**Kick-off: joint actuator for a training and research humanoid**

A public research institute is tendering for humanoid robots for its teaching laboratories. We need one rotary joint actuator that serves shoulder, elbow and waist. Volume is 500 units a year. It is a premium product: performance and repairability count for more than price, but the tender is still compared on cost.

**Performance**
- 35 N m rated and 80 N m peak. The rated torque must hold 11.9 kg at 0.3 m.
- Rated torque without pause at 20 rpm in 40 °C air. 35 rpm in short strokes at rated torque, from 242 W.
- No travel limit of its own. Output angle known at power-up.
- In a fall the output face takes 2,480 N across the axis and 2,300 N along it, together.
- With power off it holds 70 N m.

**Interfaces**
- Driven link: bore 52 mm, 4 mm deep, relieved at its mouth. Five M6 screws and one 6 mm dowel on a 67 mm circle.
- Fixed link: wall 20 mm thick with an 82 mm opening, which the output must reach through. Four M5 threads in corner pads on a 72 mm square, and two 4 mm dowels.
- 48 V DC supply, CAN FD, and two independent 24 V stop lines.
- A 10 mm bundle of the robot's cables passes through the axis.

**Size and mass**
- Within 100 x 100 mm across and 210 mm long, without plugs. At most 3 kg.

**Use and care**
- Indoors, with some dust, under the limb's removable cover.
- With that cover off, students must see the gear end and the motor winding from one side while the joint runs.
- Electronics, angle sensors and whatever holds the joint with power off must be replaceable without opening any greased gearing.

**Design reasoning**

**1. What the joint must carry**

- Holding 11.9 kg at 0.3 m takes 11.9 x 9.81 x 0.3 = 35 N m, so the payload and the rated torque are one requirement.
- The fall load acts 48.5 mm ahead of the main bearing's centre and tilts it with 2,480 x 0.0485 = 120 N m. This sizes the output bearing; the 80 N m sizes gear and screws.

**2. One line on one axis**

A motor beside the gear needs about 68 + 61 = 129 mm of width, and 100 is allowed. So gear, motor, brake, encoders and drive stand in line round a central cable tube.

A planetary gear must also leave room for that tube. With a 20 mm sun, a 10:1 stage needs a ring of 9 x 20 = 180 mm. Three stages of about 4.6:1 would fit, but they add length and the play of three meshes. I choose a size 20 strain wave gear, 100:1, whose fixed ring is 60.6 mm across. The cup is the output.

| At the motor, gear efficiency about 70% | Needed, with seal drag | Available |
|---|---|---|
| 35 N m | 0.56 N m | 0.6 N m |
| 80 N m | 1.2 N m | 1.5 N m |

The gear is rated at 40 N m, with a repeated peak of 82. That leaves only 2 N m over the peak, to keep the diameter, so the current limit must be set against measured torque.

**3. One bearing for the fall**

Two thin ball bearings, 7 mm wide and 30 mm apart, would each see 120 / 0.03 = 4 kN from tilting. They would fit, but add 30 + 7 - 13 = 24 mm of length and a second pair of seats to align. A sealed crossed roller bearing, 50 x 80 x 13, sees 2,480 + 2 x 120 / 0.065 + 0.44 x 2,300 = 7.2 kN against a static rating of 20.9 kN, a safety of 2.9.

Plate and band clamp its outer ring; cup hub and a steel race clamp hold the inner one. Each path has a laminated shim, peeled to a 0.02 mm nip, so no part is machined to suit one bearing.

**4. Reaching through the fixed link**

The 80 mm output flange passes the 82 mm opening. Its rear face stands 26 mm ahead of the plate. The link's pads sit 2.5 mm deep in the plate's corners, so its 20 mm wall ends 17.5 mm ahead, and 8.5 mm stays free. The flange is 7075 aluminium with a hollow neck. A hardened steel collar gives the neck seal its track.

**5. An open side without losing the grease**

A closed casing with a clear pane would keep dust out, but its curved pane must be sealed all round in a frame. I leave one side open and seal the gear by itself. Its grease room lies between cup drum, toothed ring, fixed gear ring and carrier. A thin ball bearing keeps the drum's free end true in its seal.

With the limb's cover off, a finger could reach the turning drum through the open side. So a clear polycarbonate guard, 3 mm thick, is screwed to the band close over the drum, and it stays on when the cover comes off. It is not sealed: over the steady bearing it leaves a gap of 3.2 mm, and round its lower rear corner a bent way up to 6 mm wide, still too narrow for a finger. Beside the motor the casing stays open, as nothing turns within reach there. But bare metal there can come near the gear's 80 °C and burn a hand. That is not solved yet: it needs a second clear guard.

An opened casing is a poor torque member, so the black housing is only a skin. It ends 0.2 mm short of the rear ring, and the tie screws clamp the sleeves alone. Torque runs from gear ring to carrier, gear sleeve, band and plate, over close pilots.

Friction at the joints, with a coefficient of 0.15 unless stated:

- Cup boss, eight M5 at 9 kN: 72 kN x 0.15 x 12 mm = 130 N m.
- Gear ring, sixteen M2.5 at 2.2 kN: 35.2 kN x 0.10 x 28 mm = 99 N m, with the lower coefficient for its sealant.
- Carrier, seven M3 at 3.3 kN: 23 kN x 0.15 x 39 mm = 135 N m, plus a pin.

**6. Motor, brake and sensing round a 12 mm cable way**

- The centre tube is 15 mm outside and 12 inside. It turns with the output, inside the rotor shaft's 16 mm bore.
- The frameless motor has a 62 x 14 mm stator. At 35 rpm with 35 N m it needs an estimated 44.6 V of the 48.
- A brake at the output would need 70 N m. Behind the motor, a 0.9 N m spring-applied brake holds 0.9 x 100 = 90 N m.
- Two concentric magnet rings face one encoder board. The outer ring reads the rotor, the inner one the tube and so the output. Both read absolute angle.

**7. Getting rid of 77 W**

At 35 N m and 20 rpm the output is 73 W and the input about 150 W. An aluminium link takes about 1.25 W/K and the air about 0.7, so 77 / 1.95 gives a 40 K rise: 80 °C in 40 °C air, without the drum's guard, which slows the air, and only if the link stays at 40 °C while taking about 50 W. Such gears are commonly limited to about 80 °C, so more cooling is needed, sized with link, both guards and cover counted. The bridge transistors give their heat to the cap through a pad.

**8. Leads and plugs**

- Six motor leads of 1.3 mm lie side by side, 8.3 mm wide, in a 9 mm slot. They run through a channel in the motor sleeve to the drive board. Brake and thermistor leads use a second slot; an eight-way ribbon joins the boards.
- The slots in end shield and rear ring are open, so the plugs stay on the leads.
- Power, bus and stop sockets open through the cap, inside a guard rim 1.2 mm higher than the tallest of them. A cable-tie hole beside each takes the pull off its plug.
- Each stop line disables the bridge and drops the brake by its own path.

**9. Making 500 a year**

At this volume, castings or forgings would need tools and still have every seat machined, so I cut from bar, tube and plate.

- **Front plate (7075):** milled, both seats bored in one clamping.
- **Band, gear sleeve, carrier (7075):** turned and milled, with the seats that must align cut in one chucking. The gear sleeve is drilled and tapped as a full ring and opened last.
- **Motor sleeve, housing, rear ring (7075):** turned, then milled; the sleeve and housing are opened last.
- **Output flange, cup hub (7075):** turned and drilled.
- **Cup drum, toothed ring (7075):** turned and hobbed. The drum is hard anodised for its seal.
- **Motor shell, end shield, liner, slinger ring, retaining ring, cap, encoder hubs (6061):** turned, and milled where needed.
- **Neck collar, shaft sleeve, centre tube (420 stainless):** hardened and ground for seals.
- **Rotor shaft (303 stainless):** turned, journals ground.
- **Race clamp, cup washer (42CrMo4):** turned and drilled.
- **Boards (FR4):** six layers for the drive, four for the encoders.
- **Drum guard (clear polycarbonate):** turned, milled and polished.
- **Bought:** gear set, motor kit, brake, bearings, seals, shims, magnet rings, connectors and screws.

**10. Assembly and service**

1. Bond stator into shell and rotor onto shaft. Bond the liner into the gear sleeve.
2. Screw gear sleeve and housing to the band.
3. Build the output in the plate: seal, flange, race clamp, bearing and hub, then drum, cup and centre tube.
4. Join plate and band. Add the steady bearing, then the gear ring over the still-round cup.
5. Build carrier, motor sleeve, shaft and wave generator as one group. Ease the greased cam into the cup from the rear, screw the gear ring to the carrier, and check that the gear turns evenly.
6. Add motor shell, end shield, brake, rear ring and tie screws.
7. Add encoder hubs, boards, plugs and cap. Screw the guard over the drum. Calibrate, run in and test.

For service, cap, boards and encoder hubs come off rearwards. The 56 mm brake then leaves through the rear ring's 56.5 mm opening. The gear stays shut.

**11. Check against the brief**

| Target | Verdict |
|---|---|
| 35 N m rated, 11.9 kg at 0.3 m | Met for holding: motor 0.6 against 35 / 100 = 0.35 N m, gear 40 N m. Turning takes 0.56 N m by an estimated efficiency, which the gear's maker must confirm. Nothing is left for the arm's own weight or for speeding up |
| 80 N m peak | Gear (82 N m) and motor suffice by rating, the motor plug is not proven (see below); to be tested |
| Continuous at 20 rpm, 40 °C air | Likely missed as drawn: about 80 °C at the gear without the drum's guard, and both guard and limb's cover will slow the air. To be tested with the guard in place, once cooling is added |
| 35 rpm strokes from 242 W | To be tested; 242 W estimated, with no reserve |
| No travel limit, angle at power-up | Met; only the robot's own cables limit turning |
| Fall loads | To be tested; the main bearing has a static safety of 2.9, the screwed joints are not proven and must be calculated before release |
| Hold 70 N m | Met by rating, 90 N m |
| Link interfaces | Met. The fixed link's dowels stand 45 mm from the axis, which leaves 45 - 2 - 41 = 2 mm of wall beside the 82 mm opening; at 42.1 mm their 4 mm holes would cut 0.9 mm into its edge. The link must be bored to match |
| 48 V, CAN FD, two stop lines | Sockets and bridge are drawn; the control, bus and stop circuits aren't in the model yet. To be laid out and tested |
| 10 mm cable bundle | Met, 12 mm |
| 100 x 100 x 210 mm | Met, 90 x 90 x 182 mm |
| 3 kg | To be tested; estimated at 2.3 to 2.6 kg |
| View of gear end and winding | Met, the gear end through the clear guard, the winding through a 5.5 mm gap between carrier and motor shell |
| Service without opening the gear | Met |
| Cost | Not costed; prices for 500 a year are needed before the tender |

**Weak spots**

- With the cover off, dust can reach winding and steady bearing, as the guard over the drum is not sealed. The bearing needs a shield, or a dust test to show it can do without.
- At peak torque each motor plug contact carries 8.9 / 2 = 4.45 A, against 4.5 A allowed with all loaded alike; with the joint standing still, the two of one phase can carry 12.6 / 2 = 6.3 A each, and 6.5 A is allowed only for a contact loaded alone. A stronger plug must be found, or its maker asked about short peaks.
- The slim gear ring is made to order by the gear's maker, which ties us to one source.
- There is no torque sensor; torque is inferred from motor current.

design.py (build123d, millimetres) builds the pieces and their assembly, and ends with product, the parts list, where each made piece names the folder of its shop programs. Its other words: bodies: what moves as one, the first standing still; joins: how the copies of a body hold; joints: a tree, each at 0 in the pose drawn; couples: gears, screws, belts and cables; cables: drawn only; order: each copy with the way it comes from, and how far; show: about six seconds of the product at work; part_of: the larger machine; yearly: how many are made in a year; spec: the ratings, loads, sizes and flows of such a product; drives: what moves each axis; tools: tool points with their payload; unit: two parts of one bought reducer or screw; tolerances: datums, sizes and fits that matter, by piece. Part 1 of 3:

FILE: design.py
"""Humanoid joint actuator: 48 V frameless motor, 100:1 strain wave gear, brake, two encoders and drive; 35 N m rated, 80 N m peak."""

import math

from build123d import *


# Every piece has its z along the joint's axis, pointing rearwards, its x to the far side and its y up; angles run from x to y.
# A turned section is a list of corners from front to rear: (diameter, z), with a third number for a chamfer (negative: a radius).

# ---- Fits and standard holes
SLIP, BOND, FREE, LEAD, BREAK = 0.03, 0.06, 0.2, 0.5, 0.3  # off a spigot, off a bonded seat, where faces must not meet, lead-in, broken edge
JOURNAL_FIT, SEAL_FIT = 0.01, 0.1  # a journal over its bearing's bore (k5, m5); a seal's rubber rim over its seat
PILOT_FIT, PRESS, SHRINK = 0.01, 0.02, 0.05  # off a spigot that centres gear or rotor (H6/h6); over a seat that is pressed; over one that is warmed first
PITCH = {2: 0.4, 2.5: 0.45, 3: 0.5, 5: 0.8, 6: 1}
CLEARANCE = {2: 2.4, 2.5: 2.9, 3: 3.4, 5: 5.5}
COUNTERBORE = {2: (4.3, 2), 2.5: (5, 2.7), 3: (6, 3.2)}
DOWEL, DOWEL_LENGTH, DOWEL_DEPTH = 3, 8, 4.2  # ISO 2338, shut in between two blind H7 holes
RELIEF, RELIEF_DEPTH = 1, 0.2  # run-out for the grinding wheel at a shoulder
CORD, GROOVE_WIDTH, GROOVE_DEPTH = 1.5, 2, 1.15  # static O-rings, squeezed 23%


def polar(radius, angle):
    return radius * math.cos(math.radians(angle)), radius * math.sin(math.radians(angle))


def circle_of(diameter, count, start=0, step=None):
    return [polar(diameter / 2, start + k * (step or 360 / count)) for k in range(count)]


def mirrored(spots):
    """The spots of the first quadrant, in all four."""
    return [(a * x, b * y) for a, b in ((1, 1), (-1, 1), (-1, -1), (1, -1)) for x, y in spots]


def tip_diameter(module, count, helix):
    return module * (count / math.cos(math.radians(helix)) + 2)


# ---- Bought units: bore, outside, width
# Sealed crossed roller CRBH5013 UU: C 17.3 kN, C0 20.9 kN, pitch circle 65. 2480 N across the flange, 48.5 ahead of it, and 2300 N along the axis
# make P0 = 7.2 kN together: a static safety of 2.9.
MAIN_BEARING = (50, 80, 13)
# Each of its rings is clamped through a laminated shim, peeled for a nip of 0.02, so that all other parts are made to one drawing.
SHIM, INNER_SHOULDER, OUTER_SHOULDER = 0.5, 56, 70
INNER_SHIM, OUTER_SHIM = (MAIN_BEARING[0] + FREE, INNER_SHOULDER, SHIM), (OUTER_SHOULDER, MAIN_BEARING[1] - FREE, SHIM)
FRONT_BEARING, REAR_BEARING, TUBE_BEARING = (25, 32, 4), (20, 27, 4), (15, 21, 4)  # 6705, 6704, 6702
NECK_SEAL, SHAFT_SEAL, TUBE_SEAL = (52, 58, 4), (28, 35, 4), (15, 26, 4)  # thin lip seals, each on a ground track of 52 HRC
DRUM_SEAL = (52, 58, 3)  # on hard anodising, at 0.1 m/s
STEADY_BEARING, STEADY_BALLS, STEADY_BALL, STEADY_ROW = (52.39, 66.68, 6.35), 38, 4.4, 2.3  # thin section, 2 1/16 x 2 5/8 x 1/4 inch, open at the front
STEADY_LANDS = (56, 63)  # of the inner and the outer ring
SNAP_RING = (30, 33, 1.2)  # SB 32, without lugs, which would strike the shaft's sleeve
WAVE_SPRING = (24, 26.8, 1)
# Nonius magnet rings: the reader's pole width and the number of pole pairs fix the master track; the nonius track lies 3.6 further in.
MOTOR_RING, OUTPUT_RING, TRACK_SPACING = (42, 55, 1.6), (20, 33.5, 1.6), 3.6
MOTOR_TRACK = 64 * 2 * 1.28 / math.pi  # iC-MU: 64 pairs of 1.28 poles, good to 6000 rpm
OUTPUT_TRACK = 32 * 2 * 1.5 / math.pi  # iC-MU150: 32 pairs of 1.5 poles

# ---- Front plate and dark band
WIDTH, CORNER, PLATE, BAND, PLATE_EDGE = 90, 12, 19, 8, 0.8
MOUNT_SQUARE, RECESS, RECESS_CORNER, RECESS_DEPTH = 72, 27, 8, 2.5
MOUNT_HOLES = circle_of(MOUNT_SQUARE * math.sqrt(2), 4, 45)  # four M5 to the fixed link, whose pads bear in the recesses
LINK_DOWELS, LINK_DOWEL, LINK_DOWEL_DEPTH = [polar(45, a) for a in (27, -27)], 4, 5.5  # H7: they fix the axis and the zero on the link, 2 clear of its opening
PLATE_SCREWS = mirrored([(40.5, 27.5), (27.5, 40.5)])
PLATE_DOWEL, PLATE_THREAD = [(41.5, 19)], 8.5
BEARING_AT, RACE_RELIEF = 9, 1  # the outer ring stands out of the plate and centres the band
BEARING_SEAT, BAND_RECESS = BEARING_AT - SHIM, BEARING_AT + MAIN_BEARING[2] - PLATE
PLATE_INSIDE = [(NECK_SEAL[1], 0, BREAK), (NECK_SEAL[1], BEARING_SEAT - RACE_RELIEF, BREAK), (OUTER_SHOULDER, BEARING_SEAT - RACE_RELIEF), (OUTER_SHOULDER, BEARING_SEAT),
                (MAIN_BEARING[1], BEARING_SEAT), (MAIN_BEARING[1], PLATE, LEAD)]

# ---- Retaining ring
RETAINER_D, RETAINER, LIP_D, LIP, RETAINER_BORE, RETAINER_PILOT = 69, 3, 56.5, 1, 53, 1
RETAINER_SCREWS, RETAINER_THREAD = circle_of(62, 6, 90), 5
RETAINER_OUTSIDE = [(LIP_D, -RETAINER - LIP, BREAK), (LIP_D, -RETAINER), (RETAINER_D, -RETAINER, LEAD), (RETAINER_D, 0, BREAK),
                    (NECK_SEAL[1] - SLIP, 0), (NECK_SEAL[1] - SLIP, RETAINER_PILOT, BREAK)]
RETAINER_INSIDE = [(RETAINER_BORE, -RETAINER - LIP, BREAK), (RETAINER_BORE, RETAINER_PILOT, BREAK)]

# ---- Output flange
PROJECTION, HUB_D, HUB, ROOT_D, ROOT, FLANGE_D, FLANGE, NECK_D, NECK_FILLET = 37, 52, 4, 54, 1, 80, 7, 50, 2
COLLAR_AT, MOUTH_D, MOUTH, THROAT_D, INDEX_D, INDEX = 29, 22, 6.5, 19, 3, 2  # the index hole on top of the rim marks zero
FLANGE_HOLES, FLANGE_HOLE = circle_of(67, 6, 90), 6  # to the driven link, which the h7 hub centres: the top one is H7 for a dowel, five are M6
FACE_RINGS, FACE_GROOVE, FACE_DEPTH, FACE_CORD = (42.5, 32.5), 3, 2, 2.5  # mean diameters of the grooves; the driven link squeezes their O-rings 20%
FACE_RING_BORES = [mean - FACE_GROOVE - 0.5 for mean in FACE_RINGS]  # stretched onto the groove's inner wall
SOCKET_D, SOCKET_FLOOR, HOLLOW_D, HOLLOW_FROM, HOLLOW_TO = 36, 9, 45, 11, 32  # the neck is hollow
HUB_SCREWS, HUB_DOWELS, HUB_THREAD, HUB_DOWEL_LENGTH = circle_of(43, 12), circle_of(43, 2, 15), 7, 10
CLAMP, COLLAR_BORE = 2.5, 49  # a steel ring between neck and cup hub backs the inner race; the collar is the neck seal's track
OUTPUT_LENGTH = PROJECTION + BEARING_SEAT - CLAMP
COLLAR = OUTPUT_LENGTH - COLLAR_AT - FREE
OUTPUT_OUTSIDE = [(HUB_D - SLIP, 0, LEAD), (HUB_D - SLIP, HUB - ROOT), (ROOT_D, HUB - ROOT, BREAK), (ROOT_D, HUB), (FLANGE_D, HUB, LEAD),
                  (FLANGE_D, HUB + FLANGE, LEAD), (NECK_D, HUB + FLANGE, -NECK_FILLET), (NECK_D, COLLAR_AT), (COLLAR_BORE + SHRINK, COLLAR_AT),
                  (COLLAR_BORE + SHRINK, OUTPUT_LENGTH, BREAK)]
OUTPUT_INSIDE = [(MOUTH_D, 0, LEAD), (MOUTH_D, MOUTH), (THROAT_D, MOUTH, BREAK), (THROAT_D, SOCKET_FLOOR, BREAK), (SOCKET_D, SOCKET_FLOOR), (SOCKET_D, OUTPUT_LENGTH, LEAD)]
COLLAR_OUTSIDE = [(NECK_SEAL[0], 0, LEAD), (NECK_SEAL[0], COLLAR, LEAD)]
COLLAR_INSIDE = [(COLLAR_BORE, 0, BREAK), (COLLAR_BORE, COLLAR, BREAK)]
CLAMP_OUTSIDE = [(INNER_SHOULDER, 0, BREAK), (INNER_SHOULDER, CLAMP, BREAK)]
CLAMP_INSIDE = [(SOCKET_D + FREE, 0, BREAK), (SOCKET_D + FREE, CLAMP, BREAK)]
CLAMP_DOWEL_HOLE, HUB_DOWEL_HOLE = 3.2, DOWEL + SLIP  # the dowels are pressed into the flange and slide into the hub

# ---- Strain wave gear, size 20, cup form: 200 and 202 teeth
# Its grease stays in a room of its own, between cup drum, toothed ring, circular spline and carrier, so the casing can stand open.
# Band, gear sleeve and carrier each have both their seats cut in one chucking, and meet on H6/h6 pilots.
CUP_TEETH, RATIO = 200, 100
CUP_AT, CUP_LENGTH, BOSS_D, BOSS, BOSS_BORE, CUP_BORE, CUP_ROOT, CUP_TIP, TEETH_FROM = 47.5, 32, 32, 4.5, 16, 49.1, 50, 51.2, 25.5
CUP_SCREWS, CUP_THREAD, WASHER = circle_of(24, 8), 14.5, 2.5
SPLINE_AT, SPLINE_D, SPLINE, SPLINE_BORE = CUP_AT + TEETH_FROM, 60.6, 7.5, 51.3
SPLINE_SCREWS, SPLINE_THREAD = circle_of(56, 16), 6.5
CAM_AT, CAM_HUB_D, CAM_HUB, CAM_WEB, CAM_WIDTH, CAM_BALLS, CAM_BALL = 63.5, 32, 8, 4, 7.5, 23, 4.4
CAM_SCREWS, CAM_THREAD = circle_of(20.5, 6), 7
WASHER_OUTSIDE = [(BOSS_D + 1, 0, LEAD), (BOSS_D + 1, WASHER, BREAK)]
WASHER_INSIDE = [(BOSS_BORE, 0, BREAK), (BOSS_BORE, WASHER, BREAK)]

# ---- Cup drum: turns with the output and encloses the cup; one bore sits on the hub and centres the cup's boss
# Drum, slinger ring, steady bearing and toothed ring are as small across as the gear inside them allows
DRUM_AT, DRUM, DRUM_D, DRUM_BORE, DRUM_WEB_AT, DRUM_WEB = 40, 32.6, 53.4, 50.6, 7, 2
DRUM_COLLAR_D, DRUM_BEAD_D, DRUM_BEAD_AT = 37, 43, 4.5
DRUM_TEETH, DRUM_TEETH_FROM, DRUM_TEETH_TO = (0.6, 92, 0), 13.5, 19  # module, count, helix; a toothed spanner holds the output here while the cup is screwed on
STEADY_AT, TRACK_FROM = 63.3, 29.7  # the open bearing keeps the drum's free end true in its seal
DRUM_JOURNAL_D = STEADY_BEARING[0] - SLIP
DRUM_OUTSIDE = [(DRUM_COLLAR_D, 0, BREAK), (DRUM_COLLAR_D, DRUM_BEAD_AT), (DRUM_BEAD_D, DRUM_BEAD_AT, -1.5), (DRUM_BEAD_D, DRUM_WEB_AT), (DRUM_D, DRUM_WEB_AT, BREAK),
                (DRUM_D, DRUM_TEETH_FROM), (tip_diameter(*DRUM_TEETH), DRUM_TEETH_FROM, BREAK), (tip_diameter(*DRUM_TEETH), DRUM_TEETH_TO, BREAK), (DRUM_D, DRUM_TEETH_TO),
                (DRUM_D, STEADY_AT - DRUM_AT), (DRUM_JOURNAL_D, STEADY_AT - DRUM_AT), (DRUM_JOURNAL_D, TRACK_FROM), (DRUM_SEAL[0], TRACK_FROM + LEAD), (DRUM_SEAL[0], DRUM, BREAK)]
DRUM_INSIDE = [(BOSS_D, 0, LEAD), (BOSS_D, DRUM_WEB_AT + DRUM_WEB, BREAK), (DRUM_BORE, DRUM_WEB_AT + DRUM_WEB), (DRUM_BORE, DRUM)]

# ---- Slinger ring: pressed on the drum, it stops what creeps along it toward the main bearing
SLINGER_D, SLINGER, SLINGER_BORE, SLINGER_LIP = 61.5, 6, 47, 3.5
SLINGER_AT = DRUM_AT + DRUM_WEB_AT - SLINGER_LIP
SLINGER_OUTSIDE = [(SLINGER_D, 0, BREAK), (SLINGER_D, SLINGER, BREAK)]
SLINGER_INSIDE = [(SLINGER_BORE, 0, LEAD), (SLINGER_BORE, SLINGER_LIP), (DRUM_D - SHRINK, SLINGER_LIP), (DRUM_D - SHRINK, SLINGER, BREAK)]

# ---- Toothed ring: bonded on the circular spline, it holds the drum's seal; its slanted teeth cool the gear, and turn the spline to its screw holes
TOOTHED_AT, TOOTHED, TOOTHED_LAND_D = SPLINE_AT - DRUM_SEAL[2], 8.5, 62
RING_TEETH, RING_TEETH_FROM = (0.7, 86, -20), 2.5
TOOTHED_OUTSIDE = [(TOOTHED_LAND_D, 0, BREAK), (TOOTHED_LAND_D, RING_TEETH_FROM), (tip_diameter(*RING_TEETH), RING_TEETH_FROM, BREAK), (tip_diameter(*RING_TEETH), TOOTHED, BREAK)]
TOOTHED_INSIDE = [(DRUM_SEAL[1], 0, BREAK), (DRUM_SEAL[1], DRUM_SEAL[2]), (SPLINE_D + SLIP, DRUM_SEAL[2]), (SPLINE_D + SLIP, TOOTHED, BREAK)]

# ---- Cup hub: the main bearing's journal, which carries drum, cup and centre tube; z = 0 at its shoulder
HUB_AT = BEARING_AT + MAIN_BEARING[2]
HUB_FLANGE, WAIST_D, FUNNEL_D = 3, 34, 32  # the funnel leads a cable's end into the tube
HUB_FACE = BEARING_SEAT - HUB_AT
HUB_NOSE = HUB_FACE - CLAMP - 5
HUB_ORING_AT = HUB_NOSE + 1.5
DRUM_SEAT, CUP_SEAT, TUBE_SEAT = DRUM_AT - HUB_AT, CUP_AT - HUB_AT, 3
TUBE_D, TUBE_BORE = 15, 12  # cable way through the joint
HUB_OUTSIDE = [(SOCKET_D - SLIP, HUB_NOSE, LEAD), (SOCKET_D - SLIP, HUB_FACE), (MAIN_BEARING[0] + JOURNAL_FIT, HUB_FACE, LEAD), (MAIN_BEARING[0] + JOURNAL_FIT, 0),
               (INNER_SHOULDER, 0, BREAK), (INNER_SHOULDER, HUB_FLANGE, BREAK), (WAIST_D, HUB_FLANGE), (WAIST_D, DRUM_SEAT), (BOSS_D + SHRINK, DRUM_SEAT),
               (BOSS_D + SHRINK, CUP_SEAT, BREAK)]
HUB_INSIDE = [(FUNNEL_D, HUB_NOSE), (TUBE_BORE, TUBE_SEAT - 1), (TUBE_BORE, TUBE_SEAT), (TUBE_D + SLIP, TUBE_SEAT), (TUBE_D + SLIP, CUP_SEAT, LEAD)]

# ---- The cutaway: every fixed shell is open toward the near side, as far as these planes
CUT_TOP, CUT_FOOT, CUT_SIDE = -10, -18, -1  # x of the cut faces above and below the gear; y of the sill beside carrier and motor

# ---- Housing: a black skin over the sleeves, with a raised saddle above and below, each with a long flat between two facets
HOUSING_AT, CASING, SIDE_D, SADDLE_D, SIDE_SPAN, COVE = PLATE + BAND, 95, 88, 92, 36, 5
HOUSING, HOUSING_BORE = CASING - FREE, 84  # it ends short of the rear ring, so the tie screws clamp the sleeves alone
RIM_D = HOUSING_BORE - FREE / 2  # the lands of sleeves and carrier, on which the skin lies
FACET_RADIUS, FACET_ANGLE = 45.3, 16  # from the upright
HOUSING_SCREWS, HOUSING_THREAD = [polar(44, a) for a in (50, 60, 230, 240, 300, 310)], 5
SHELL_D, SHELL_SCREWS = 68, (109, 115)  # stations of two set screws in the top flat, which key the motor shell
WINDOW_BACK, WINDOW_SILL, WINDOW_STEP = -15, -31, 61
WINDOW_CORNER, CORE_CORNER = 4.5, 3.3  # inside corners of the cutaway in housing and carrier
HOUSING_OUTSIDE = [(SADDLE_D, 0, BREAK), (SADDLE_D, HOUSING, BREAK)]
HOUSING_INSIDE = [(HOUSING_BORE, 0, LEAD), (HOUSING_BORE, HOUSING, LEAD)]
BAND_BORE = 68  # centres the gear sleeve
BAND_INSIDE = [(MAIN_BEARING[1], 0, BREAK), (MAIN_BEARING[1], BAND_RECESS), (BAND_BORE, BAND_RECESS, BREAK), (BAND_BORE, BAND, BREAK)]

# ---- Drum guard: a clear arc close over the drum, with three ears on the band; z = 0 at the band
# It ends 6 ahead of the carrier's flange, so that it can be lifted over the heads of the link's screws and taken off sideways.
PANE_BORE, PANE_D, PANE, PANE_SPAN, PANE_THREAD = 73, 79, 46, (107, 168, 230), 5
EAR_WIDTH, EAR, EAR_RADIUS, EAR_ANGLES = 6, 3.5, 46.5, (117, 154, 206)
PANE_SCREWS = [polar(EAR_RADIUS, a) for a in EAR_ANGLES]

# ---- Gear sleeve: carries the gear's torque from carrier to band; z = 0 at the band
GEAR_SLEEVE, GEAR_SLEEVE_NOSE, MOUTH_BORE, LINER_SEAT, LINER_D, STEP_D, STEP = 52, 2, 64, 9, 69.4, 72, 3
SLIT_D, SLIT_FROM, SLIT_TO = 72.4, 15, 33  # a relief between the liner's two bonded lands
COMB_PITCH, COMB_GROOVE, COMB_DEPTH, COMB_COUNT = 1.5, 0.8, 1.2, 7  # the inner teeth of sleeve and liner are ring grooves, which catch what the bearing throws off
SLEEVE_COMB_FROM = 35.5
LIGHTENING_FROM, LIGHTENING_TO, LIGHTENING, LIGHTENING_CORNER = 12, 39, 56, 6.5  # a window in the far side
BAND_CIRCLE, TIE_CIRCLE = 74.6, 78
BAND_SCREWS, BAND_THREAD, BAND_PIN = circle_of(BAND_CIRCLE, 12, 252, 18), 8.5, [polar(BAND_CIRCLE / 2, 351)]
TIE_SCREWS, TIE_THREAD = circle_of(TIE_CIRCLE, 7, 255, 30), 10  # they draw rear ring, motor sleeve and carrier onto the gear sleeve
RING_SCREWS, SPRING_PIN = circle_of(TIE_CIRCLE, 2, 195, 30), [polar(TIE_CIRCLE / 2, 30)]
GEAR_SLEEVE_OUTSIDE = [(BAND_BORE - PILOT_FIT, -GEAR_SLEEVE_NOSE, BREAK), (BAND_BORE - PILOT_FIT, 0), (RIM_D, 0, BREAK), (RIM_D, GEAR_SLEEVE, LEAD)]
GEAR_SLEEVE_INSIDE = [(MOUTH_BORE, -GEAR_SLEEVE_NOSE, BREAK), (MOUTH_BORE, LINER_SEAT), (LINER_D, LINER_SEAT), (LINER_D, GEAR_SLEEVE - STEP - LEAD, BREAK),
                      (STEP_D, GEAR_SLEEVE - STEP - LEAD), (STEP_D, GEAR_SLEEVE, BREAK)]

# ---- Gear liner: bonded into the sleeve; its grooved rib stands between slinger ring and steady bearing
LINER_AT, LINER, RIB_BORE, RIB_FROM = HOUSING_AT + LINER_SEAT, 25.5, 60, 14.5
LINER_COMB_FROM = RIB_FROM + 0.6
LINER_OUTSIDE = [(LINER_D - BOND, 0, LEAD), (LINER_D - BOND, LINER, BREAK)]
LINER_INSIDE = [(MOUTH_BORE, 0, BREAK), (MOUTH_BORE, RIB_FROM), (RIB_BORE, RIB_FROM), (RIB_BORE, LINER)]

# ---- Gear carrier: holds the steady bearing, the circular spline and the rotor's seal and locating bearing, all bored in one chucking; z = 0 at its flange
CARRIER_AT = HOUSING_AT + GEAR_SLEEVE
CARRIER_FRONT, CARRIER_RIM, CARRIER_SPIGOT, CARRIER_WEB, CARRIER_LENGTH = -14, 9, 3, 6.5, 12.5
APRON_D, APRON_GROOVE, APRON_GROOVE_D = LINER_D - FREE, 1, 68.2  # the apron is the thin step in which the steady bearing floats
APRON_BORE, APRON_SEAT_END, APRON_BACK = 66, -8.5, 8  # its bore behind that bearing's seat, and the x at which it ends above the axis
CORE_D = 63.4  # what the cutaway leaves round the gear
CROWN, CROWN_BACK, CROWN_FROM = 37.4, 6, 3.5  # carrier and motor sleeve stand clear of the skin at the top: above this y, before this x, from this z on
CARRIER_RECESS_D, CARRIER_BOSS_D, CARRIER_LIP_D, CLIP_GROOVE = 65.6, 38, 30.5, 1.3
SPLINE_SEAT = SPLINE_AT + SPLINE - CARRIER_AT
CLIP_AT = SPLINE_SEAT + SHAFT_SEAL[2] + 0.8
FRONT_SEAT = CLIP_AT + CLIP_GROOVE
FACE_SCREWS = circle_of(TIE_CIRCLE, 3, 186)  # they hold the motor sleeve to the carrier
CARRIER_OUTSIDE = [(APRON_D, CARRIER_FRONT, BREAK), (APRON_D, -STEP), (STEP_D - PILOT_FIT, -STEP, LEAD), (STEP_D - PILOT_FIT, 0), (RIM_D, 0, BREAK), (RIM_D, CARRIER_RIM, BREAK),
                   (SHELL_D - PILOT_FIT, CARRIER_RIM), (SHELL_D - PILOT_FIT, CARRIER_RIM + CARRIER_SPIGOT, BREAK), (CARRIER_BOSS_D, CARRIER_RIM + CARRIER_SPIGOT),
                   (CARRIER_BOSS_D, CARRIER_LENGTH)]
CARRIER_INSIDE = [(STEADY_BEARING[1] + SLIP, CARRIER_FRONT, BREAK), (STEADY_BEARING[1] + SLIP, APRON_SEAT_END), (APRON_BORE, APRON_SEAT_END + LEAD),
                  (APRON_BORE, 0), (SPLINE_D, 0, BREAK), (SPLINE_D, SPLINE_SEAT), (SHAFT_SEAL[1], SPLINE_SEAT, LEAD), (SHAFT_SEAL[1], SPLINE_SEAT + SHAFT_SEAL[2]),
                  (FRONT_BEARING[1], SPLINE_SEAT + SHAFT_SEAL[2], BREAK), (FRONT_BEARING[1], FRONT_SEAT + FRONT_BEARING[2]), (CARRIER_LIP_D, FRONT_SEAT + FRONT_BEARING[2]),
                  (CARRIER_LIP_D, CARRIER_LENGTH)]

# ---- Motor sleeve: a barrel with a flange at each end; one bore centres carrier, motor shell and end shield
BARREL_AT, BARREL_D, BARREL_FROM, BARREL_FLANGE = CARRIER_AT + CARRIER_RIM, 74.4, 4, 5
BARREL = HOUSING_AT + CASING - BARREL_AT
CHANNEL, CHANNEL_D = 8, 78  # for the leads, at its rear end
BARREL_OUTSIDE = [(RIM_D, 0, LEAD), (RIM_D, BARREL, BREAK)]
BARREL_INSIDE = [(SHELL_D, 0, BREAK), (SHELL_D, BARREL, LEAD)]

# ---- Motor: 18 slots, 16 poles, 0.135 N m/A rms, 0.35 ohm and 0.25 mH a phase; 0.6 N m rated, 1.5 N m peak
SHELL_AT, SHELL, SHELL_LIP_D, SHELL_LIP = BARREL_AT + CARRIER_SPIGOT, 26.8, 60.5, 1
STATOR_D, STATOR_BORE, STACK, YOKE_BORE, SLOTS, TOOTH, COIL, COIL_RADII, END_TURN = 62, 38, 14, 56.4, 18, 3.6, 7.2, (21.5, 27.8, 30), 3.5
FRONT_TURN, FRONT_TURN_SPAN = 5, 18  # each front end turn is spread outwards, so high and over so many degrees
STATOR_AT, AIR_GAP, POLES, MAGNET = SHELL_AT + SHELL_LIP, 0.5, 16, 2.5
SLOT_WIDTH, SLOT_FROM, SLOT_TO = 9, 115, 122  # small windows in shell and end shield
GAUGE_SLOT, MOTOR_SLOT, BRAKE_SLOT = 145, 0, 270  # for a feeler gauge while the brake is fitted; the other two pass leads
SLOT_ANGLES = (GAUGE_SLOT, MOTOR_SLOT, BRAKE_SLOT)
KEY_D, KEY_DEPTH = 3.2, 1  # pockets for the set screws; the shell slides in on heat sink paste
SHELL_OUTSIDE = [(SHELL_D - BOND, 0, LEAD), (SHELL_D - BOND, SHELL, BREAK)]
SHELL_INSIDE = [(SHELL_LIP_D, 0, BREAK), (SHELL_LIP_D, SHELL_LIP), (STATOR_D, SHELL_LIP), (STATOR_D, SHELL, LEAD)]

# ---- Rotor shaft
SHAFT_AT, SHAFT, SHAFT_BORE, SHAFT_COLLAR_D, ROTOR_BORE, SHAFT_FLATS, FLATS_FROM = CAM_AT + CAM_HUB + CAM_WEB, 47, 16, 27, 24, 19, 37.5
COLLAR_FROM, COLLAR_TO = CARRIER_AT + FRONT_SEAT + FRONT_BEARING[2] - SHAFT_AT, STATOR_AT - SHAFT_AT
REAR_JOURNAL = COLLAR_TO + STACK + 1
FRONT_JOURNAL_D, REAR_JOURNAL_D = FRONT_BEARING[0] + JOURNAL_FIT, REAR_BEARING[0] + JOURNAL_FIT
SHAFT_OUTSIDE = [(FRONT_JOURNAL_D, 0, LEAD), (FRONT_JOURNAL_D, COLLAR_FROM), (SHAFT_COLLAR_D, COLLAR_FROM), (SHAFT_COLLAR_D, COLLAR_TO),
                 (ROTOR_BORE - BOND, COLLAR_TO), (ROTOR_BORE - BOND, REAR_JOURNAL, 0.9), (REAR_JOURNAL_D, REAR_JOURNAL), (REAR_JOURNAL_D, SHAFT, LEAD)]
SHAFT_INSIDE = [(SHAFT_BORE, 0, BREAK), (SHAFT_BORE, SHAFT, BREAK)]
# The seal's hard sleeve is pressed home on the front bearing's inner ring: it holds 1.5 kN of rearward thrust, where the gear gives 0.15, and the cam backs it.
SLEEVE_AT, SLEEVE_BORE = CAM_AT + CAM_HUB + CAM_WIDTH + 0.1, FRONT_BEARING[0] - PRESS
SLEEVE = CARRIER_AT + FRONT_SEAT - SLEEVE_AT
SLEEVE_OUTSIDE = [(SHAFT_SEAL[0], 0, LEAD), (SHAFT_SEAL[0], SLEEVE, LEAD)]
SLEEVE_INSIDE = [(SLEEVE_BORE, 0, BREAK), (SLEEVE_BORE, SLEEVE, BREAK)]

# ---- End shield and brake: z = 0 at the open seam with the shell; the motor sleeve centres the shield, and the rear ring holds it
SHIELD_AT, SHIELD_RIM, SHIELD_SPIGOT, SHIELD_WEB, SHIELD_BOSS_D, SHIELD_BOSS, SHIELD_LIP_D, SLOT_ROOT = SHELL_AT + SHELL + FREE, 6, 7, 3, 32, 4.5, 24, 25
BRAKE_D, BRAKE, BRAKE_BORE, BRAKE_PLATE, DISC_D, DISC = 56, 8, 27, 1, 42, 1.2
BRAKE_SCREWS, BRAKE_GRIP = circle_of(48, 3, 75), 5  # from the rear, so that the brake comes out through the rear ring
SHIELD_SCREWS, SHIELD_THREAD = circle_of(63, 4, 30), 3.7
BRAKE_AT = SHIELD_AT - SHIELD_SPIGOT + SHIELD_WEB
SPRING_SEAT = SHAFT_AT + REAR_JOURNAL + REAR_BEARING[2] + WAVE_SPRING[2] - SHIELD_AT
SHIELD_OUTSIDE = [(SHIELD_BOSS_D, -SHIELD_SPIGOT - SHIELD_BOSS, BREAK), (SHIELD_BOSS_D, -SHIELD_SPIGOT), (STATOR_D - FREE, -SHIELD_SPIGOT, LEAD),
                  (STATOR_D - FREE, 0), (SHELL_D - PILOT_FIT, 0, BREAK), (SHELL_D - PILOT_FIT, SHIELD_RIM, BREAK)]
SHIELD_INSIDE = [(REAR_BEARING[1] + PILOT_FIT, -SHIELD_SPIGOT - SHIELD_BOSS, BREAK), (REAR_BEARING[1] + PILOT_FIT, SPRING_SEAT), (SHIELD_LIP_D, SPRING_SEAT),
                 (SHIELD_LIP_D, BRAKE_AT - SHIELD_AT, BREAK), (BRAKE_D, BRAKE_AT - SHIELD_AT), (BRAKE_D, SHIELD_RIM, LEAD)]

# ---- Rear ring: shuts the housing and carries both boards
RING_AT, RING, RING_OPENING = HOUSING_AT + CASING, 6, BRAKE_D + 0.5
RING_SEAT = SHIELD_AT + SHIELD_RIM - RING_AT
CAP_BORE, LUG_BORE, LUG, LUG_WIDTH, LUG_START, LUG_THREAD = 73, 60, 3.5, 7, 60, 5.2  # four lugs centre the cap
BOARD_SCREWS, ENCODER_SCREWS = circle_of(66, 4, LUG_START), circle_of(63, 3, 75)
LEAD_RADIUS, LEAD_WAY, LEAD_SPAN = 35.2, 4, 11  # open to the bore, which the plugs pass
CAP_SCREWS = circle_of(81, 6)
RING_OUTSIDE = [(SADDLE_D, 0, BREAK), (SADDLE_D, RING, LEAD), (CAP_BORE - SLIP, RING), (CAP_BORE - SLIP, RING + LUG, BREAK)]
RING_INSIDE = [(SHELL_D, 0, BREAK), (SHELL_D, RING_SEAT), (RING_OPENING, RING_SEAT, BREAK), (RING_OPENING, RING, BREAK), (LUG_BORE, RING), (LUG_BORE, RING + LUG)]

# ---- Encoder hubs: z = 0 at the magnet's seat
MAGNETS_AT, HUB_WEB, MOTOR_SLEEVE_D, MOTOR_SLEEVE, HUB_RECESS_D = 125, 1, 24, 4.5, 34.4
SHAFT_END, PULLER_HOLES = SHAFT_AT + SHAFT - MAGNETS_AT, circle_of(38.2, 2)
MOTOR_HUB_OUTSIDE = [(MOTOR_SLEEVE_D, SHAFT_END - MOTOR_SLEEVE, BREAK), (MOTOR_SLEEVE_D, SHAFT_END), (MOTOR_RING[1], SHAFT_END, BREAK), (MOTOR_RING[1], 0, BREAK),
                     (MOTOR_RING[0] - SLIP, 0), (MOTOR_RING[0] - SLIP, 1, 0.2)]
MOTOR_HUB_INSIDE = [(REAR_BEARING[0] + BOND, SHAFT_END - MOTOR_SLEEVE, BREAK), (REAR_BEARING[0] + BOND, SHAFT_END), (SHAFT_BORE + 1, SHAFT_END),
                    (SHAFT_BORE + 1, SHAFT_END + HUB_WEB), (HUB_RECESS_D, SHAFT_END + HUB_WEB), (HUB_RECESS_D, 1)]
# The output hub stops on the tube's end, which sets the reading gap; its set screw bears on a flat, and its own end runs in the cap's bearing.
TUBE_END, OUTPUT_SLEEVE, OUTPUT_HUB, SET_SCREW_AT, TUBE_FLAT_AT, TUBE_FLAT = 8, 9.5, 15, 5.3, 7.1, 5
OUTPUT_SLEEVE_D = OUTPUT_RING[0] - SLIP
OUTPUT_HUB_OUTSIDE = [(OUTPUT_RING[1], -HUB_WEB), (OUTPUT_RING[1], 0), (OUTPUT_SLEEVE_D, 0), (OUTPUT_SLEEVE_D, OUTPUT_SLEEVE, BREAK),
                      (TUBE_BEARING[0] - SLIP, OUTPUT_SLEEVE), (TUBE_BEARING[0] - SLIP, OUTPUT_HUB, BREAK)]
OUTPUT_HUB_INSIDE = [(TUBE_D, -HUB_WEB, BREAK), (TUBE_D, TUBE_END), (TUBE_BORE, TUBE_END), (TUBE_BORE, OUTPUT_HUB, LEAD)]

# ---- Boards and their sockets
ENCODER_AT, ENCODER_BOARD_D, ENCODER_BOARD, ENCODER_HOLE, ENCODER_EAR = RING_AT + RING, 59, 1, 21, 6.4
BOARD_AT, BOARD_D, BOARD, BOARD_FLAT, BOARD_HOLE = RING_AT + RING + LUG, 72, 1.6, 33.5, 23
BOARD_TOP, RIBBON_SLOT = BOARD_AT + BOARD, 180
FET, FET_COLUMN, FET_ROWS = (3.3, 3.3, 1), 16.7, (8.1, 12.2, 4, -0.1, -6.9, -11)  # high and low side of U, V and W
PAD, PAD_SQUEEZE = (5, 28, 1.25), 0.35  # between the transistors and the cap's rib
# Sockets: body (across, deep, high) and middle on the board
POWER_SOCKET, POWER_AT, POWER_PITCH, POWER_PIN = (10.2, 5.2, 10.7), (16, -23.5), 5, 1.8  # XT30
BUS_SOCKET, BUS_AT = (7, 4.25, 4.05), [(-5.5, 29), (5.5, 29)]  # JST GH, 3 ways
STOP_SOCKET, STOP_AT = (8.25, 4.25, 4.05), (-24, -14)  # JST GH, 4 ways
MOTOR_SOCKET, MOTOR_SOCKET_AT = (16, 7.6, 2), (25.7, 0)  # Pico-Lock 2.0, two ways a phase
BRAKE_SOCKET, BRAKE_SOCKET_AT = (6.8, 6.2, 2), (-3.5, -26.4)  # Pico-Lock 1.5
SENSOR_SOCKET, SENSOR_SOCKET_AT = (4, 4.3, 2.9), (4.5, -27.35)  # JST SH
RIBBON_SOCKET, RIBBON_AT, ENCODER_RIBBON_AT = (9.5, 4.5, 2), (-28, 0), (-25, 0)  # FFC, 8 ways at 0.5
RIBBON_PITCH, RIBBON_WAYS = 0.5, ["+5V", "GND", "ENC_SCK", "ENC_MOSI", "ENC_MISO", "CS_MOTOR", "CS_OUTPUT", "GND"]
SOCKET_WALL, PLUG_DEPTH, PLUG_GRIP = 0.4, 3, 1.5

# ---- Rear cap: a double scallop on one side of each diagonal, a single one on the other
CAP_AT, CAP_D, CAP, CAP_EDGE, CAP_FLOOR = RING_AT + RING, 90, 12, 1, 2
FLUTE_RADIUS, FLUTES = 4, mirrored([polar(46, a) for a in (28, 36, 73)])
GUARD_D, GUARD_BORE, GUARD = 74, 70, 5  # a rim higher than the power socket, to stand on
CAP_ISLAND, CAP_BOSS_D, CAP_LIP_D, RIB = 7, 26, 19.5, (33, 30)  # bearing boss and heat rib
PORT_CORNER = 2.5
PORTS = [(POWER_AT, 12.5, 7.5), *[(at, 9, 9) for at in BUS_AT], (STOP_AT, 10.5, 9)]  # with room for a nail at each latch
TIE_HOLE, TIE_HOLE_AT = 3, CAP + 2.3  # through the rim beside each port: a cable tie takes the pull off the plug
TIE_HOLE_ANGLES = [round(math.degrees(math.atan2(y, x))) for (x, y), *_ in PORTS]
CAP_OUTSIDE = [(CAP_D, 0, LEAD), (CAP_D, CAP, CAP_EDGE), (GUARD_D, CAP), (GUARD_D, CAP + GUARD, BREAK)]
CAP_INSIDE = [(CAP_BORE, 0, LEAD), (CAP_BORE, CAP_ISLAND), (TUBE_BEARING[1] + SLIP, CAP_ISLAND, BREAK), (TUBE_BEARING[1] + SLIP, CAP_ISLAND + TUBE_BEARING[2]),
              (CAP_LIP_D, CAP_ISLAND + TUBE_BEARING[2]), (CAP_LIP_D, CAP, BREAK), (GUARD_BORE, CAP), (GUARD_BORE, CAP + GUARD, BREAK)]
TUBE_AT = HUB_AT + TUBE_SEAT
TUBE = MAGNETS_AT + TUBE_END - TUBE_AT
TUBE_OUTSIDE = [(TUBE_D - PILOT_FIT, 0, LEAD), (TUBE_D - PILOT_FIT, TUBE, LEAD)]
TUBE_INSIDE = [(TUBE_BORE, 0, BREAK), (TUBE_BORE, TUBE, BREAK)]

UP, DOWN = (Align.CENTER, Align.CENTER, Align.MIN), (Align.CENTER, Align.CENTER, Align.MAX)


# ======== Sketches and holes that several pieces share
def half_section(outside, inside):
    """The section of a turned piece, with its chamfers and radii, ready to revolve about z."""
    corners = [*outside, *reversed(inside)]
    with BuildSketch(Plane.XZ) as section:
        Polygon(*[(c[0] / 2, c[1]) for c in corners], align=None)
        for d, z, size in (c for c in corners if len(c) == 3):
            corner = section.vertices().sort_by_distance((d / 2, z, 0))[0]
            chamfer(corner, size) if size > 0 else fillet(corner, -size)
    return section.sketch


def bore_section(inside):
    """The room inside a stepped bore, ready to revolve about z."""
    wall = max(c[0] for c in inside) + 4
    ends = inside[0][1], inside[-1][1]
    return half_section([(wall, z) for z in ends], [(0, z) for z in ends]) - half_section([(wall, z) for z in ends], inside)


def band_section(bore, outside, start, end):
    return half_section([(outside, start), (outside, end)], [(bore, start), (bore, end)])


def from_front(z, spots):
    return Locations(*[Pos(x, y, z) * Rot(180, 0, 0) for x, y in spots])


def from_rear(z, spots):
    return Locations(*[Pos(x, y, z) for x, y in spots])


def from_side(radius, angle, stations):
    return Locations(*[Rot(0, 0, angle) * Pos(radius, 0, z) * Rot(0, 90, 0) for z in stations])


def blind_hole(diameter, depth):
    Cylinder(diameter / 2, depth, align=DOWN, mode=Mode.SUBTRACT)


def tapped_hole(size, depth):
    blind_hole(size, depth)
    blind_hole(size - PITCH[size], depth + 2 * PITCH[size])


def screw_hole(size, depth):
    blind_hole(CLEARANCE[size], depth)
    blind_hole(*COUNTERBORE[size])


def arc_slot(radius, start, end, width):
    with BuildSketch() as slot:
        with BuildLine(mode=Mode.PRIVATE) as middle:
            CenterArc((0, 0), radius, start, end - start)
        SlotArc(middle.edge(), width)
    return slot.sketch


def square_outline():
    with BuildSketch() as outline:
        RectangleRounded(WIDTH, WIDTH, CORNER)
    return outline.sketch


def corner_recesses(grown=0):
    """The four sunk corners of the plate, running out over its edges."""
    with BuildSketch() as recesses:
        with GridLocations(2 * RECESS + 28, 2 * RECESS + 28, 2, 2):
            RectangleRounded(28 + 2 * grown, 28 + 2 * grown, RECESS_CORNER + grown)
    return recesses.sketch


def side_reliefs():
    """What is taken off the round housing and rear ring: both sides between the saddles, and the long flats."""
    with BuildSketch() as reliefs:
        for side in (0, 180):
            add(arc_slot(SIDE_D / 2 + COVE, side - SIDE_SPAN, side + SIDE_SPAN, 2 * COVE))
        with GridLocations(0, WIDTH + COVE, 1, 2):
            Rectangle(WIDTH / 3, COVE)
    return reliefs.sketch


def facets():
    """What is taken off the housing on both sides of each long flat."""
    with BuildSketch() as cuts:
        for angle in (90 - FACET_ANGLE, 90 + FACET_ANGLE, 270 - FACET_ANGLE, 270 + FACET_ANGLE):
            with Locations(Rot(0, 0, angle) * Pos(FACET_RADIUS, 0)):
                Rectangle(COVE, WIDTH / 3, align=(Align.MIN, Align.CENTER))
    return cuts.sketch


def window_outline():
    """The housing's stepped opening as seen from the near side: y across, z along; it runs out over the top and both ends."""
    top, start, end = SADDLE_D / 2 + COVE, -COVE, HOUSING + COVE
    with BuildSketch(Plane.YZ.offset(WINDOW_BACK)) as window:
        Polygon((WINDOW_SILL, start), (top, start), (top, end), (CUT_SIDE, end), (CUT_SIDE, WINDOW_STEP), (WINDOW_SILL, WINDOW_STEP), align=None)
        fillet([v for v in window.vertices() if (v.X, v.Y) != (CUT_SIDE, WINDOW_STEP)], WINDOW_CORNER)
    return window.sketch


def gear_opening():
    """What is taken off gear sleeve and liner: the near side, further back above the axis than below it."""
    with BuildSketch() as opening:
        for cut, half in ((CUT_TOP, Align.MIN), (CUT_FOOT, Align.MAX)):
            with Locations((cut, 0)):
                Rectangle(WIDTH / 2, WIDTH / 2, align=(Align.MAX, half))
    return opening.sketch


def upper_quarter(back=CUT_TOP):
    """What is taken off carrier and motor sleeve."""
    with BuildSketch() as quarter:
        with Locations((back, CUT_SIDE)):
            Rectangle(WIDTH / 2 + back + COVE, WIDTH / 2 + COVE, align=(Align.MAX, Align.MIN))
    return quarter.sketch


def carrier_notch():
    """The upper quarter, without the core round the gear."""
    with BuildSketch() as notch:
        add(upper_quarter())
        Circle(CORE_D / 2, mode=Mode.SUBTRACT)
        fillet(notch.vertices(), CORE_CORNER)
    return notch.sketch


def crown_relief():
    """What is taken off the top of carrier and motor sleeve, under the skin."""
    with BuildSketch() as relief:
        with Locations((CROWN_BACK, CROWN)):
            RectangleRounded(WIDTH / 3, 2 * COVE, CORE_CORNER, align=(Align.MAX, Align.MIN))
    return relief.sketch


def lightening_window():
    """Seen from the far side: y across, z along."""
    with BuildSketch(Plane.YZ) as window:
        with Locations((0, (LIGHTENING_FROM + LIGHTENING_TO) / 2)):
            RectangleRounded(LIGHTENING, LIGHTENING_TO - LIGHTENING_FROM, LIGHTENING_CORNER)
    return window.sketch


def comb_grooves(start):
    return [(start + k * COMB_PITCH, start + k * COMB_PITCH + COMB_GROOVE) for k in range(COMB_COUNT)]


def tooth_gap(module, count, helix):
    """The room between two involute teeth of 20 degrees, about the x axis."""
    pitch = tip_diameter(module, count, helix) / 2 - module
    pressure = math.atan(math.tan(math.radians(20)) / math.cos(math.radians(helix)))
    radii = pitch - 1.25 * module, pitch, pitch + 1.25 * module
    rolls = [math.acos(pitch * math.cos(pressure) / radius) for radius in radii]
    halves = [90 / count + math.degrees(math.tan(roll) - roll - math.tan(pressure) + pressure) for roll in rolls]
    left, right = ([polar(radius, side * half) for radius, half in zip(radii, halves)] for side in (1, -1))
    with BuildSketch() as gap:
        with BuildLine():
            for flank in (left, right):
                ThreePointArc(*flank)
            for end in (0, -1):
                Line(left[end], right[end])
        make_face()
    return gap.sketch


def hobbed_gap(teeth, start, end):
    """One gap from z = start to end, slanted by the helix."""
    module, _, helix = teeth
    twist = math.degrees((end - start) * math.tan(math.radians(helix)) / (tip_diameter(*teeth) / 2 - module))
    with BuildPart() as gap:
        for z, turn in ((start, 0), (end, twist)):
            with BuildSketch(Plane.XY.offset(z)):
                add(tooth_gap(*teeth), rotation=turn)
        loft(ruled=True)
    return gap.part


def lead_slots(angles=SLOT_ANGLES):
    """Radial slots, open to the outside."""
    with BuildSketch() as slots:
        for angle in angles:
            with Locations(Rot(0, 0, angle) * Pos(SLOT_ROOT + 10, 0)):
                RectangleRounded(20, SLOT_WIDTH, 3.2)
    return slots.sketch


def lead_channels():
    with BuildSketch() as channels:
        for angle in (MOTOR_SLOT, BRAKE_SLOT):
            with Locations(Rot(0, 0, angle) * Pos(CHANNEL_D / 2, 0)):
                RectangleRounded(LEAD_SPAN - 2, LEAD_SPAN, 3.2, align=(Align.MAX, Align.CENTER))
    return channels.sketch


def lead_way(angle):
    """A slot from the rear ring's bore outwards; a rubber sleeve lies in its round end."""
    with BuildSketch() as way:
        with Locations(Rot(0, 0, angle) * Pos(LEAD_RADIUS + LEAD_WAY / 2, 0)):
            RectangleRounded(LEAD_SPAN + LEAD_WAY, LEAD_SPAN, LEAD_WAY / 2, align=(Align.MAX, Align.CENTER))
    return way.sketch


def lugs():
    """Two crossed strips; where they cross the ridge, it stays."""
    with BuildSketch() as strips:
        for angle in (LUG_START, LUG_START + 90):
            Rectangle(CAP_D, LUG_WIDTH, rotation=angle)
    return strips.sketch


def cap_pocket():
    """Room for the board's parts, round the bearing boss and the heat rib."""
    with BuildSketch() as island:
        with Locations((-CAP_BOSS_D / 2, 0)):
            Rectangle(*RIB, align=(Align.MIN, Align.CENTER))
        fillet(island.vertices().group_by(Axis.X)[-1], PORT_CORNER)
        fillet(island.vertices().group_by(Axis.X)[0], CAP_BOSS_D / 2)
    with BuildSketch() as pocket:
        Circle(CAP_BORE / 2 - 0.3)
        add(island.sketch, mode=Mode.SUBTRACT)
    return pocket.sketch


def cap_ports():
    with BuildSketch() as ports:
        for at, across, high in PORTS:
            with Locations(at):
                RectangleRounded(across, high, PORT_CORNER)
    return ports.sketch


# ======== Made pieces
def make_front_plate():
    with BuildPart() as plate:
        extrude(square_outline(), amount=PLATE)
        chamfer(plate.faces().sort_by(Axis.Z)[0].edges(), PLATE_EDGE)
        extrude(corner_recesses(), amount=RECESS_DEPTH, mode=Mode.SUBTRACT)
        extrude(corner_recesses(LEAD), amount=LEAD, taper=45, mode=Mode.SUBTRACT)
        revolve(bore_section(PLATE_INSIDE), Axis.Z, mode=Mode.SUBTRACT)
        with from_front(RECESS_DEPTH, MOUNT_HOLES):
            CounterSinkHole(CLEARANCE[5] / 2, CLEARANCE[5] / 2 + BREAK, PLATE, 90)
        with from_front(0, RETAINER_SCREWS):
            tapped_hole(2, RETAINER_THREAD)
        with from_front(0, LINK_DOWELS):
            blind_hole(LINK_DOWEL, LINK_DOWEL_DEPTH)
        with from_rear(PLATE, PLATE_SCREWS):
            tapped_hole(3, PLATE_THREAD)
        with from_rear(PLATE, PLATE_DOWEL):
            blind_hole(DOWEL, DOWEL_DEPTH)
    return plate.part


def make_retaining_ring():
    with BuildPart() as ring:
        revolve(half_section(RETAINER_OUTSIDE, RETAINER_INSIDE), Axis.Z)
        with from_front(-RETAINER, RETAINER_SCREWS):
            screw_hole(2, RETAINER)
    return ring.part


def make_output_flange():
    with BuildPart() as flange:
        revolve(half_section(OUTPUT_OUTSIDE, OUTPUT_INSIDE), Axis.Z)
        revolve(band_section(SOCKET_D - 1, HOLLOW_D, HOLLOW_FROM, HOLLOW_TO), Axis.Z, mode=Mode.SUBTRACT)
        for mean in FACE_RINGS:
            revolve(band_section(mean - FACE_GROOVE, mean + FACE_GROOVE, 0, FACE_DEPTH), Axis.Z, mode=Mode.SUBTRACT)
        with from_front(HUB, FLANGE_HOLES):
            CounterSinkHole(FLANGE_HOLE / 2, FLANGE_HOLE / 2 + BREAK, FLANGE, 90)
        with from_side(FLANGE_D / 2, 90, [HUB + FLANGE / 2]):
            blind_hole(INDEX_D, INDEX)
        with from_rear(OUTPUT_LENGTH, HUB_SCREWS):
            tapped_hole(3, HUB_THREAD)
        with from_rear(OUTPUT_LENGTH, HUB_DOWELS):
            blind_hole(DOWEL, DOWEL_DEPTH)
    return flange.part


def make_neck_collar():
    with BuildPart() as collar:
        revolve(half_section(COLLAR_OUTSIDE, COLLAR_INSIDE), Axis.Z)
    return collar.part


def make_race_clamp():
    with BuildPart() as clamp:
        revolve(half_section(CLAMP_OUTSIDE, CLAMP_INSIDE), Axis.Z)
        with from_rear(CLAMP, HUB_SCREWS):
            blind_hole(CLEARANCE[3], CLAMP)
        with from_rear(CLAMP, HUB_DOWELS):
            blind_hole(CLAMP_DOWEL_HOLE, CLAMP)
    return clamp.part

def make_cup_hub():
    with BuildPart() as hub:
        revolve(half_section(HUB_OUTSIDE, HUB_INSIDE), Axis.Z)
        revolve(band_section(SOCKET_D - 2 * GROOVE_DEPTH, SOCKET_D, HUB_ORING_AT, HUB_ORING_AT + GROOVE_WIDTH), Axis.Z, mode=Mode.SUBTRACT)
        with from_front(HUB_FACE, HUB_SCREWS):
            blind_hole(CLEARANCE[3], HUB_FLANGE - HUB_FACE)
        with from_front(HUB_FACE, HUB_DOWELS):
            blind_hole(HUB_DOWEL_HOLE, DOWEL_DEPTH)
        with from_rear(CUP_SEAT, CUP_SCREWS):
            tapped_hole(5, CUP_THREAD)
    return hub.part


def make_cup_drum():
    with BuildPart() as drum:
        revolve(half_section(DRUM_OUTSIDE, DRUM_INSIDE), Axis.Z)
        with PolarLocations(0, DRUM_TEETH[1]):
            add(hobbed_gap(DRUM_TEETH, DRUM_TEETH_FROM, DRUM_TEETH_TO), mode=Mode.SUBTRACT)
    return drum.part


def make_slinger_ring():
    with BuildPart() as ring:
        revolve(half_section(SLINGER_OUTSIDE, SLINGER_INSIDE), Axis.Z)
    return ring.part


def make_toothed_ring():
    with BuildPart() as ring:
        revolve(half_section(TOOTHED_OUTSIDE, TOOTHED_INSIDE), Axis.Z)
        with PolarLocations(0, RING_TEETH[1]):
            add(hobbed_gap(RING_TEETH, RING_TEETH_FROM, TOOTHED), mode=Mode.SUBTRACT)
    return ring.part


def make_cup_washer():
    with BuildPart() as washer:
        revolve(half_section(WASHER_OUTSIDE, WASHER_INSIDE), Axis.Z)
        with from_rear(WASHER, CUP_SCREWS):
            blind_hole(CLEARANCE[5], WASHER)
    return washer.part


def make_centre_tube():
    with BuildPart() as tube:
        revolve(half_section(TUBE_OUTSIDE, TUBE_INSIDE), Axis.Z)
        with Locations((0, TUBE_FLAT_AT, TUBE)):  # the flat for the encoder hub's set screw
            Box(TUBE_D, TUBE_D, TUBE_FLAT, align=(Align.CENTER, Align.MIN, Align.MAX), mode=Mode.SUBTRACT)
    return tube.part


def make_band():
    with BuildPart() as band:
        extrude(square_outline(), amount=BAND)
        chamfer(band.edges().filter_by(Plane.XY), BREAK)
        revolve(bore_section(BAND_INSIDE), Axis.Z, mode=Mode.SUBTRACT)
        with from_rear(BAND, MOUNT_HOLES):
            blind_hole(CLEARANCE[5], BAND)
        with from_rear(BAND, PLATE_SCREWS):
            screw_hole(3, BAND)
        with from_front(BAND_RECESS, BAND_SCREWS):
            screw_hole(2.5, BAND)
        with from_front(0, HOUSING_SCREWS):
            screw_hole(2, BAND)
        with from_front(0, PLATE_DOWEL):
            blind_hole(DOWEL, DOWEL_DEPTH)
        with from_rear(BAND, PANE_SCREWS):
            tapped_hole(2, PANE_THREAD)
        with from_front(BAND_RECESS, BAND_PIN):
            blind_hole(DOWEL, BAND)
    return band.part


def make_housing():
    with BuildPart() as housing:
        revolve(half_section(HOUSING_OUTSIDE, HOUSING_INSIDE), Axis.Z)
        extrude(side_reliefs(), amount=HOUSING, mode=Mode.SUBTRACT)
        extrude(facets(), amount=HOUSING, mode=Mode.SUBTRACT)
        extrude(window_outline(), amount=SADDLE_D / 2, dir=(-1, 0, 0), mode=Mode.SUBTRACT)
        with from_front(0, HOUSING_SCREWS):
            tapped_hole(2, HOUSING_THREAD)
        with from_side(WIDTH / 2, 90, [station - HOUSING_AT for station in SHELL_SCREWS]):
            blind_hole(CLEARANCE[3], WIDTH / 2)
    return housing.part


def make_drum_guard():
    with BuildPart() as guard:
        with BuildSketch():
            Circle(PANE_D / 2)
            Circle(PANE_BORE / 2, mode=Mode.SUBTRACT)
            Polygon((0, 0), *[polar(WIDTH, a) for a in PANE_SPAN], align=None, mode=Mode.INTERSECT)
        extrude(amount=PANE)
        chamfer(guard.faces().sort_by(Axis.Z)[-1].edges(), BREAK)
        with BuildSketch():
            for angle in EAR_ANGLES:
                with Locations(Rot(0, 0, angle) * Pos(EAR_RADIUS + EAR_WIDTH / 2, 0)):
                    RectangleRounded(3 * EAR_WIDTH, EAR_WIDTH, 2.5, align=(Align.MAX, Align.CENTER))
            Circle((PANE_BORE + PANE_D) / 4, mode=Mode.SUBTRACT)
        extrude(amount=EAR)
        with from_rear(EAR, PANE_SCREWS):
            blind_hole(CLEARANCE[2], EAR)
    return guard.part


def make_gear_sleeve():
    with BuildPart() as sleeve:
        revolve(half_section(GEAR_SLEEVE_OUTSIDE, GEAR_SLEEVE_INSIDE), Axis.Z)
        revolve(band_section(MOUTH_BORE, SLIT_D, SLIT_FROM, SLIT_TO), Axis.Z, mode=Mode.SUBTRACT)
        for start, end in comb_grooves(SLEEVE_COMB_FROM):
            revolve(band_section(MOUTH_BORE, LINER_D + 2 * COMB_DEPTH, start, end), Axis.Z, mode=Mode.SUBTRACT)
        extrude(gear_opening(), amount=GEAR_SLEEVE, both=True, mode=Mode.SUBTRACT)
        extrude(lightening_window(), amount=RIM_D, dir=(1, 0, 0), mode=Mode.SUBTRACT)
        with from_front(0, BAND_SCREWS):
            tapped_hole(2.5, BAND_THREAD)
        with from_front(0, BAND_PIN):
            blind_hole(DOWEL, DOWEL_DEPTH)
        with from_rear(GEAR_SLEEVE, TIE_SCREWS):
            tapped_hole(3, TIE_THREAD)
        with from_rear(GEAR_SLEEVE, SPRING_PIN):
            blind_hole(DOWEL, DOWEL_DEPTH)
    return sleeve.part


def make_gear_liner():
    with BuildPart() as liner:
        revolve(half_section(LINER_OUTSIDE, LINER_INSIDE), Axis.Z)
        for start, end in comb_grooves(LINER_COMB_FROM):
            revolve(band_section(RIB_BORE - 1, RIB_BORE + 2 * COMB_DEPTH, start, end), Axis.Z, mode=Mode.SUBTRACT)
        extrude(gear_opening(), amount=LINER, mode=Mode.SUBTRACT)
    return liner.part


def make_gear_carrier():
    with BuildPart() as carrier:
        revolve(half_section(CARRIER_OUTSIDE, CARRIER_INSIDE), Axis.Z)
        revolve(band_section(CARRIER_BOSS_D, CARRIER_RECESS_D, CARRIER_WEB, CARRIER_LENGTH), Axis.Z, mode=Mode.SUBTRACT)
        revolve(band_section(APRON_GROOVE_D, STEP_D, -STEP - APRON_GROOVE, -STEP), Axis.Z, mode=Mode.SUBTRACT)
        revolve(band_section(CARRIER_LIP_D, SNAP_RING[1], CLIP_AT, FRONT_SEAT), Axis.Z, mode=Mode.SUBTRACT)
        extrude(carrier_notch(), amount=-CARRIER_FRONT, both=True, mode=Mode.SUBTRACT)
        with BuildSketch(Plane.XY.offset(CARRIER_FRONT)):
            add(upper_quarter(APRON_BACK))
        extrude(amount=-CARRIER_FRONT - STEP - APRON_GROOVE, mode=Mode.SUBTRACT)
        with BuildSketch(Plane.XY.offset(CROWN_FROM)):
            add(crown_relief())
        extrude(amount=CARRIER_RIM, mode=Mode.SUBTRACT)
        with from_rear(CARRIER_WEB, SPLINE_SCREWS):
            screw_hole(2.5, CARRIER_WEB - SPLINE_SEAT)
        with from_rear(CARRIER_RIM, TIE_SCREWS):
            blind_hole(CLEARANCE[3], CARRIER_RIM)
        with from_front(0, FACE_SCREWS):
            screw_hole(2, CARRIER_RIM)
        with from_front(0, SPRING_PIN):
            blind_hole(DOWEL, DOWEL_DEPTH)
    return carrier.part


def make_motor_sleeve():
    with BuildPart() as sleeve:
        revolve(half_section(BARREL_OUTSIDE, BARREL_INSIDE), Axis.Z)
        revolve(band_section(BARREL_D, HOUSING_BORE, BARREL_FROM, BARREL - BARREL_FLANGE), Axis.Z, mode=Mode.SUBTRACT)
        extrude(upper_quarter(), amount=BARREL, mode=Mode.SUBTRACT)
        extrude(crown_relief(), amount=BARREL, mode=Mode.SUBTRACT)
        with BuildSketch(Plane.XY.offset(BARREL)):
            add(lead_channels())
        extrude(amount=-CHANNEL, mode=Mode.SUBTRACT)
        with from_rear(BARREL, TIE_SCREWS):
            blind_hole(CLEARANCE[3], BARREL)
        with from_rear(BARREL, RING_SCREWS + SPRING_PIN):
            blind_hole(3, BARREL_FLANGE)
        with from_front(0, FACE_SCREWS):
            blind_hole(2, BARREL_FROM)
        with from_side(BARREL_D / 2, 90, [station - BARREL_AT for station in SHELL_SCREWS]):
            blind_hole(3, BARREL_D / 2)
    return sleeve.part


def make_shaft_sleeve():
    with BuildPart() as sleeve:
        revolve(half_section(SLEEVE_OUTSIDE, SLEEVE_INSIDE), Axis.Z)
    return sleeve.part
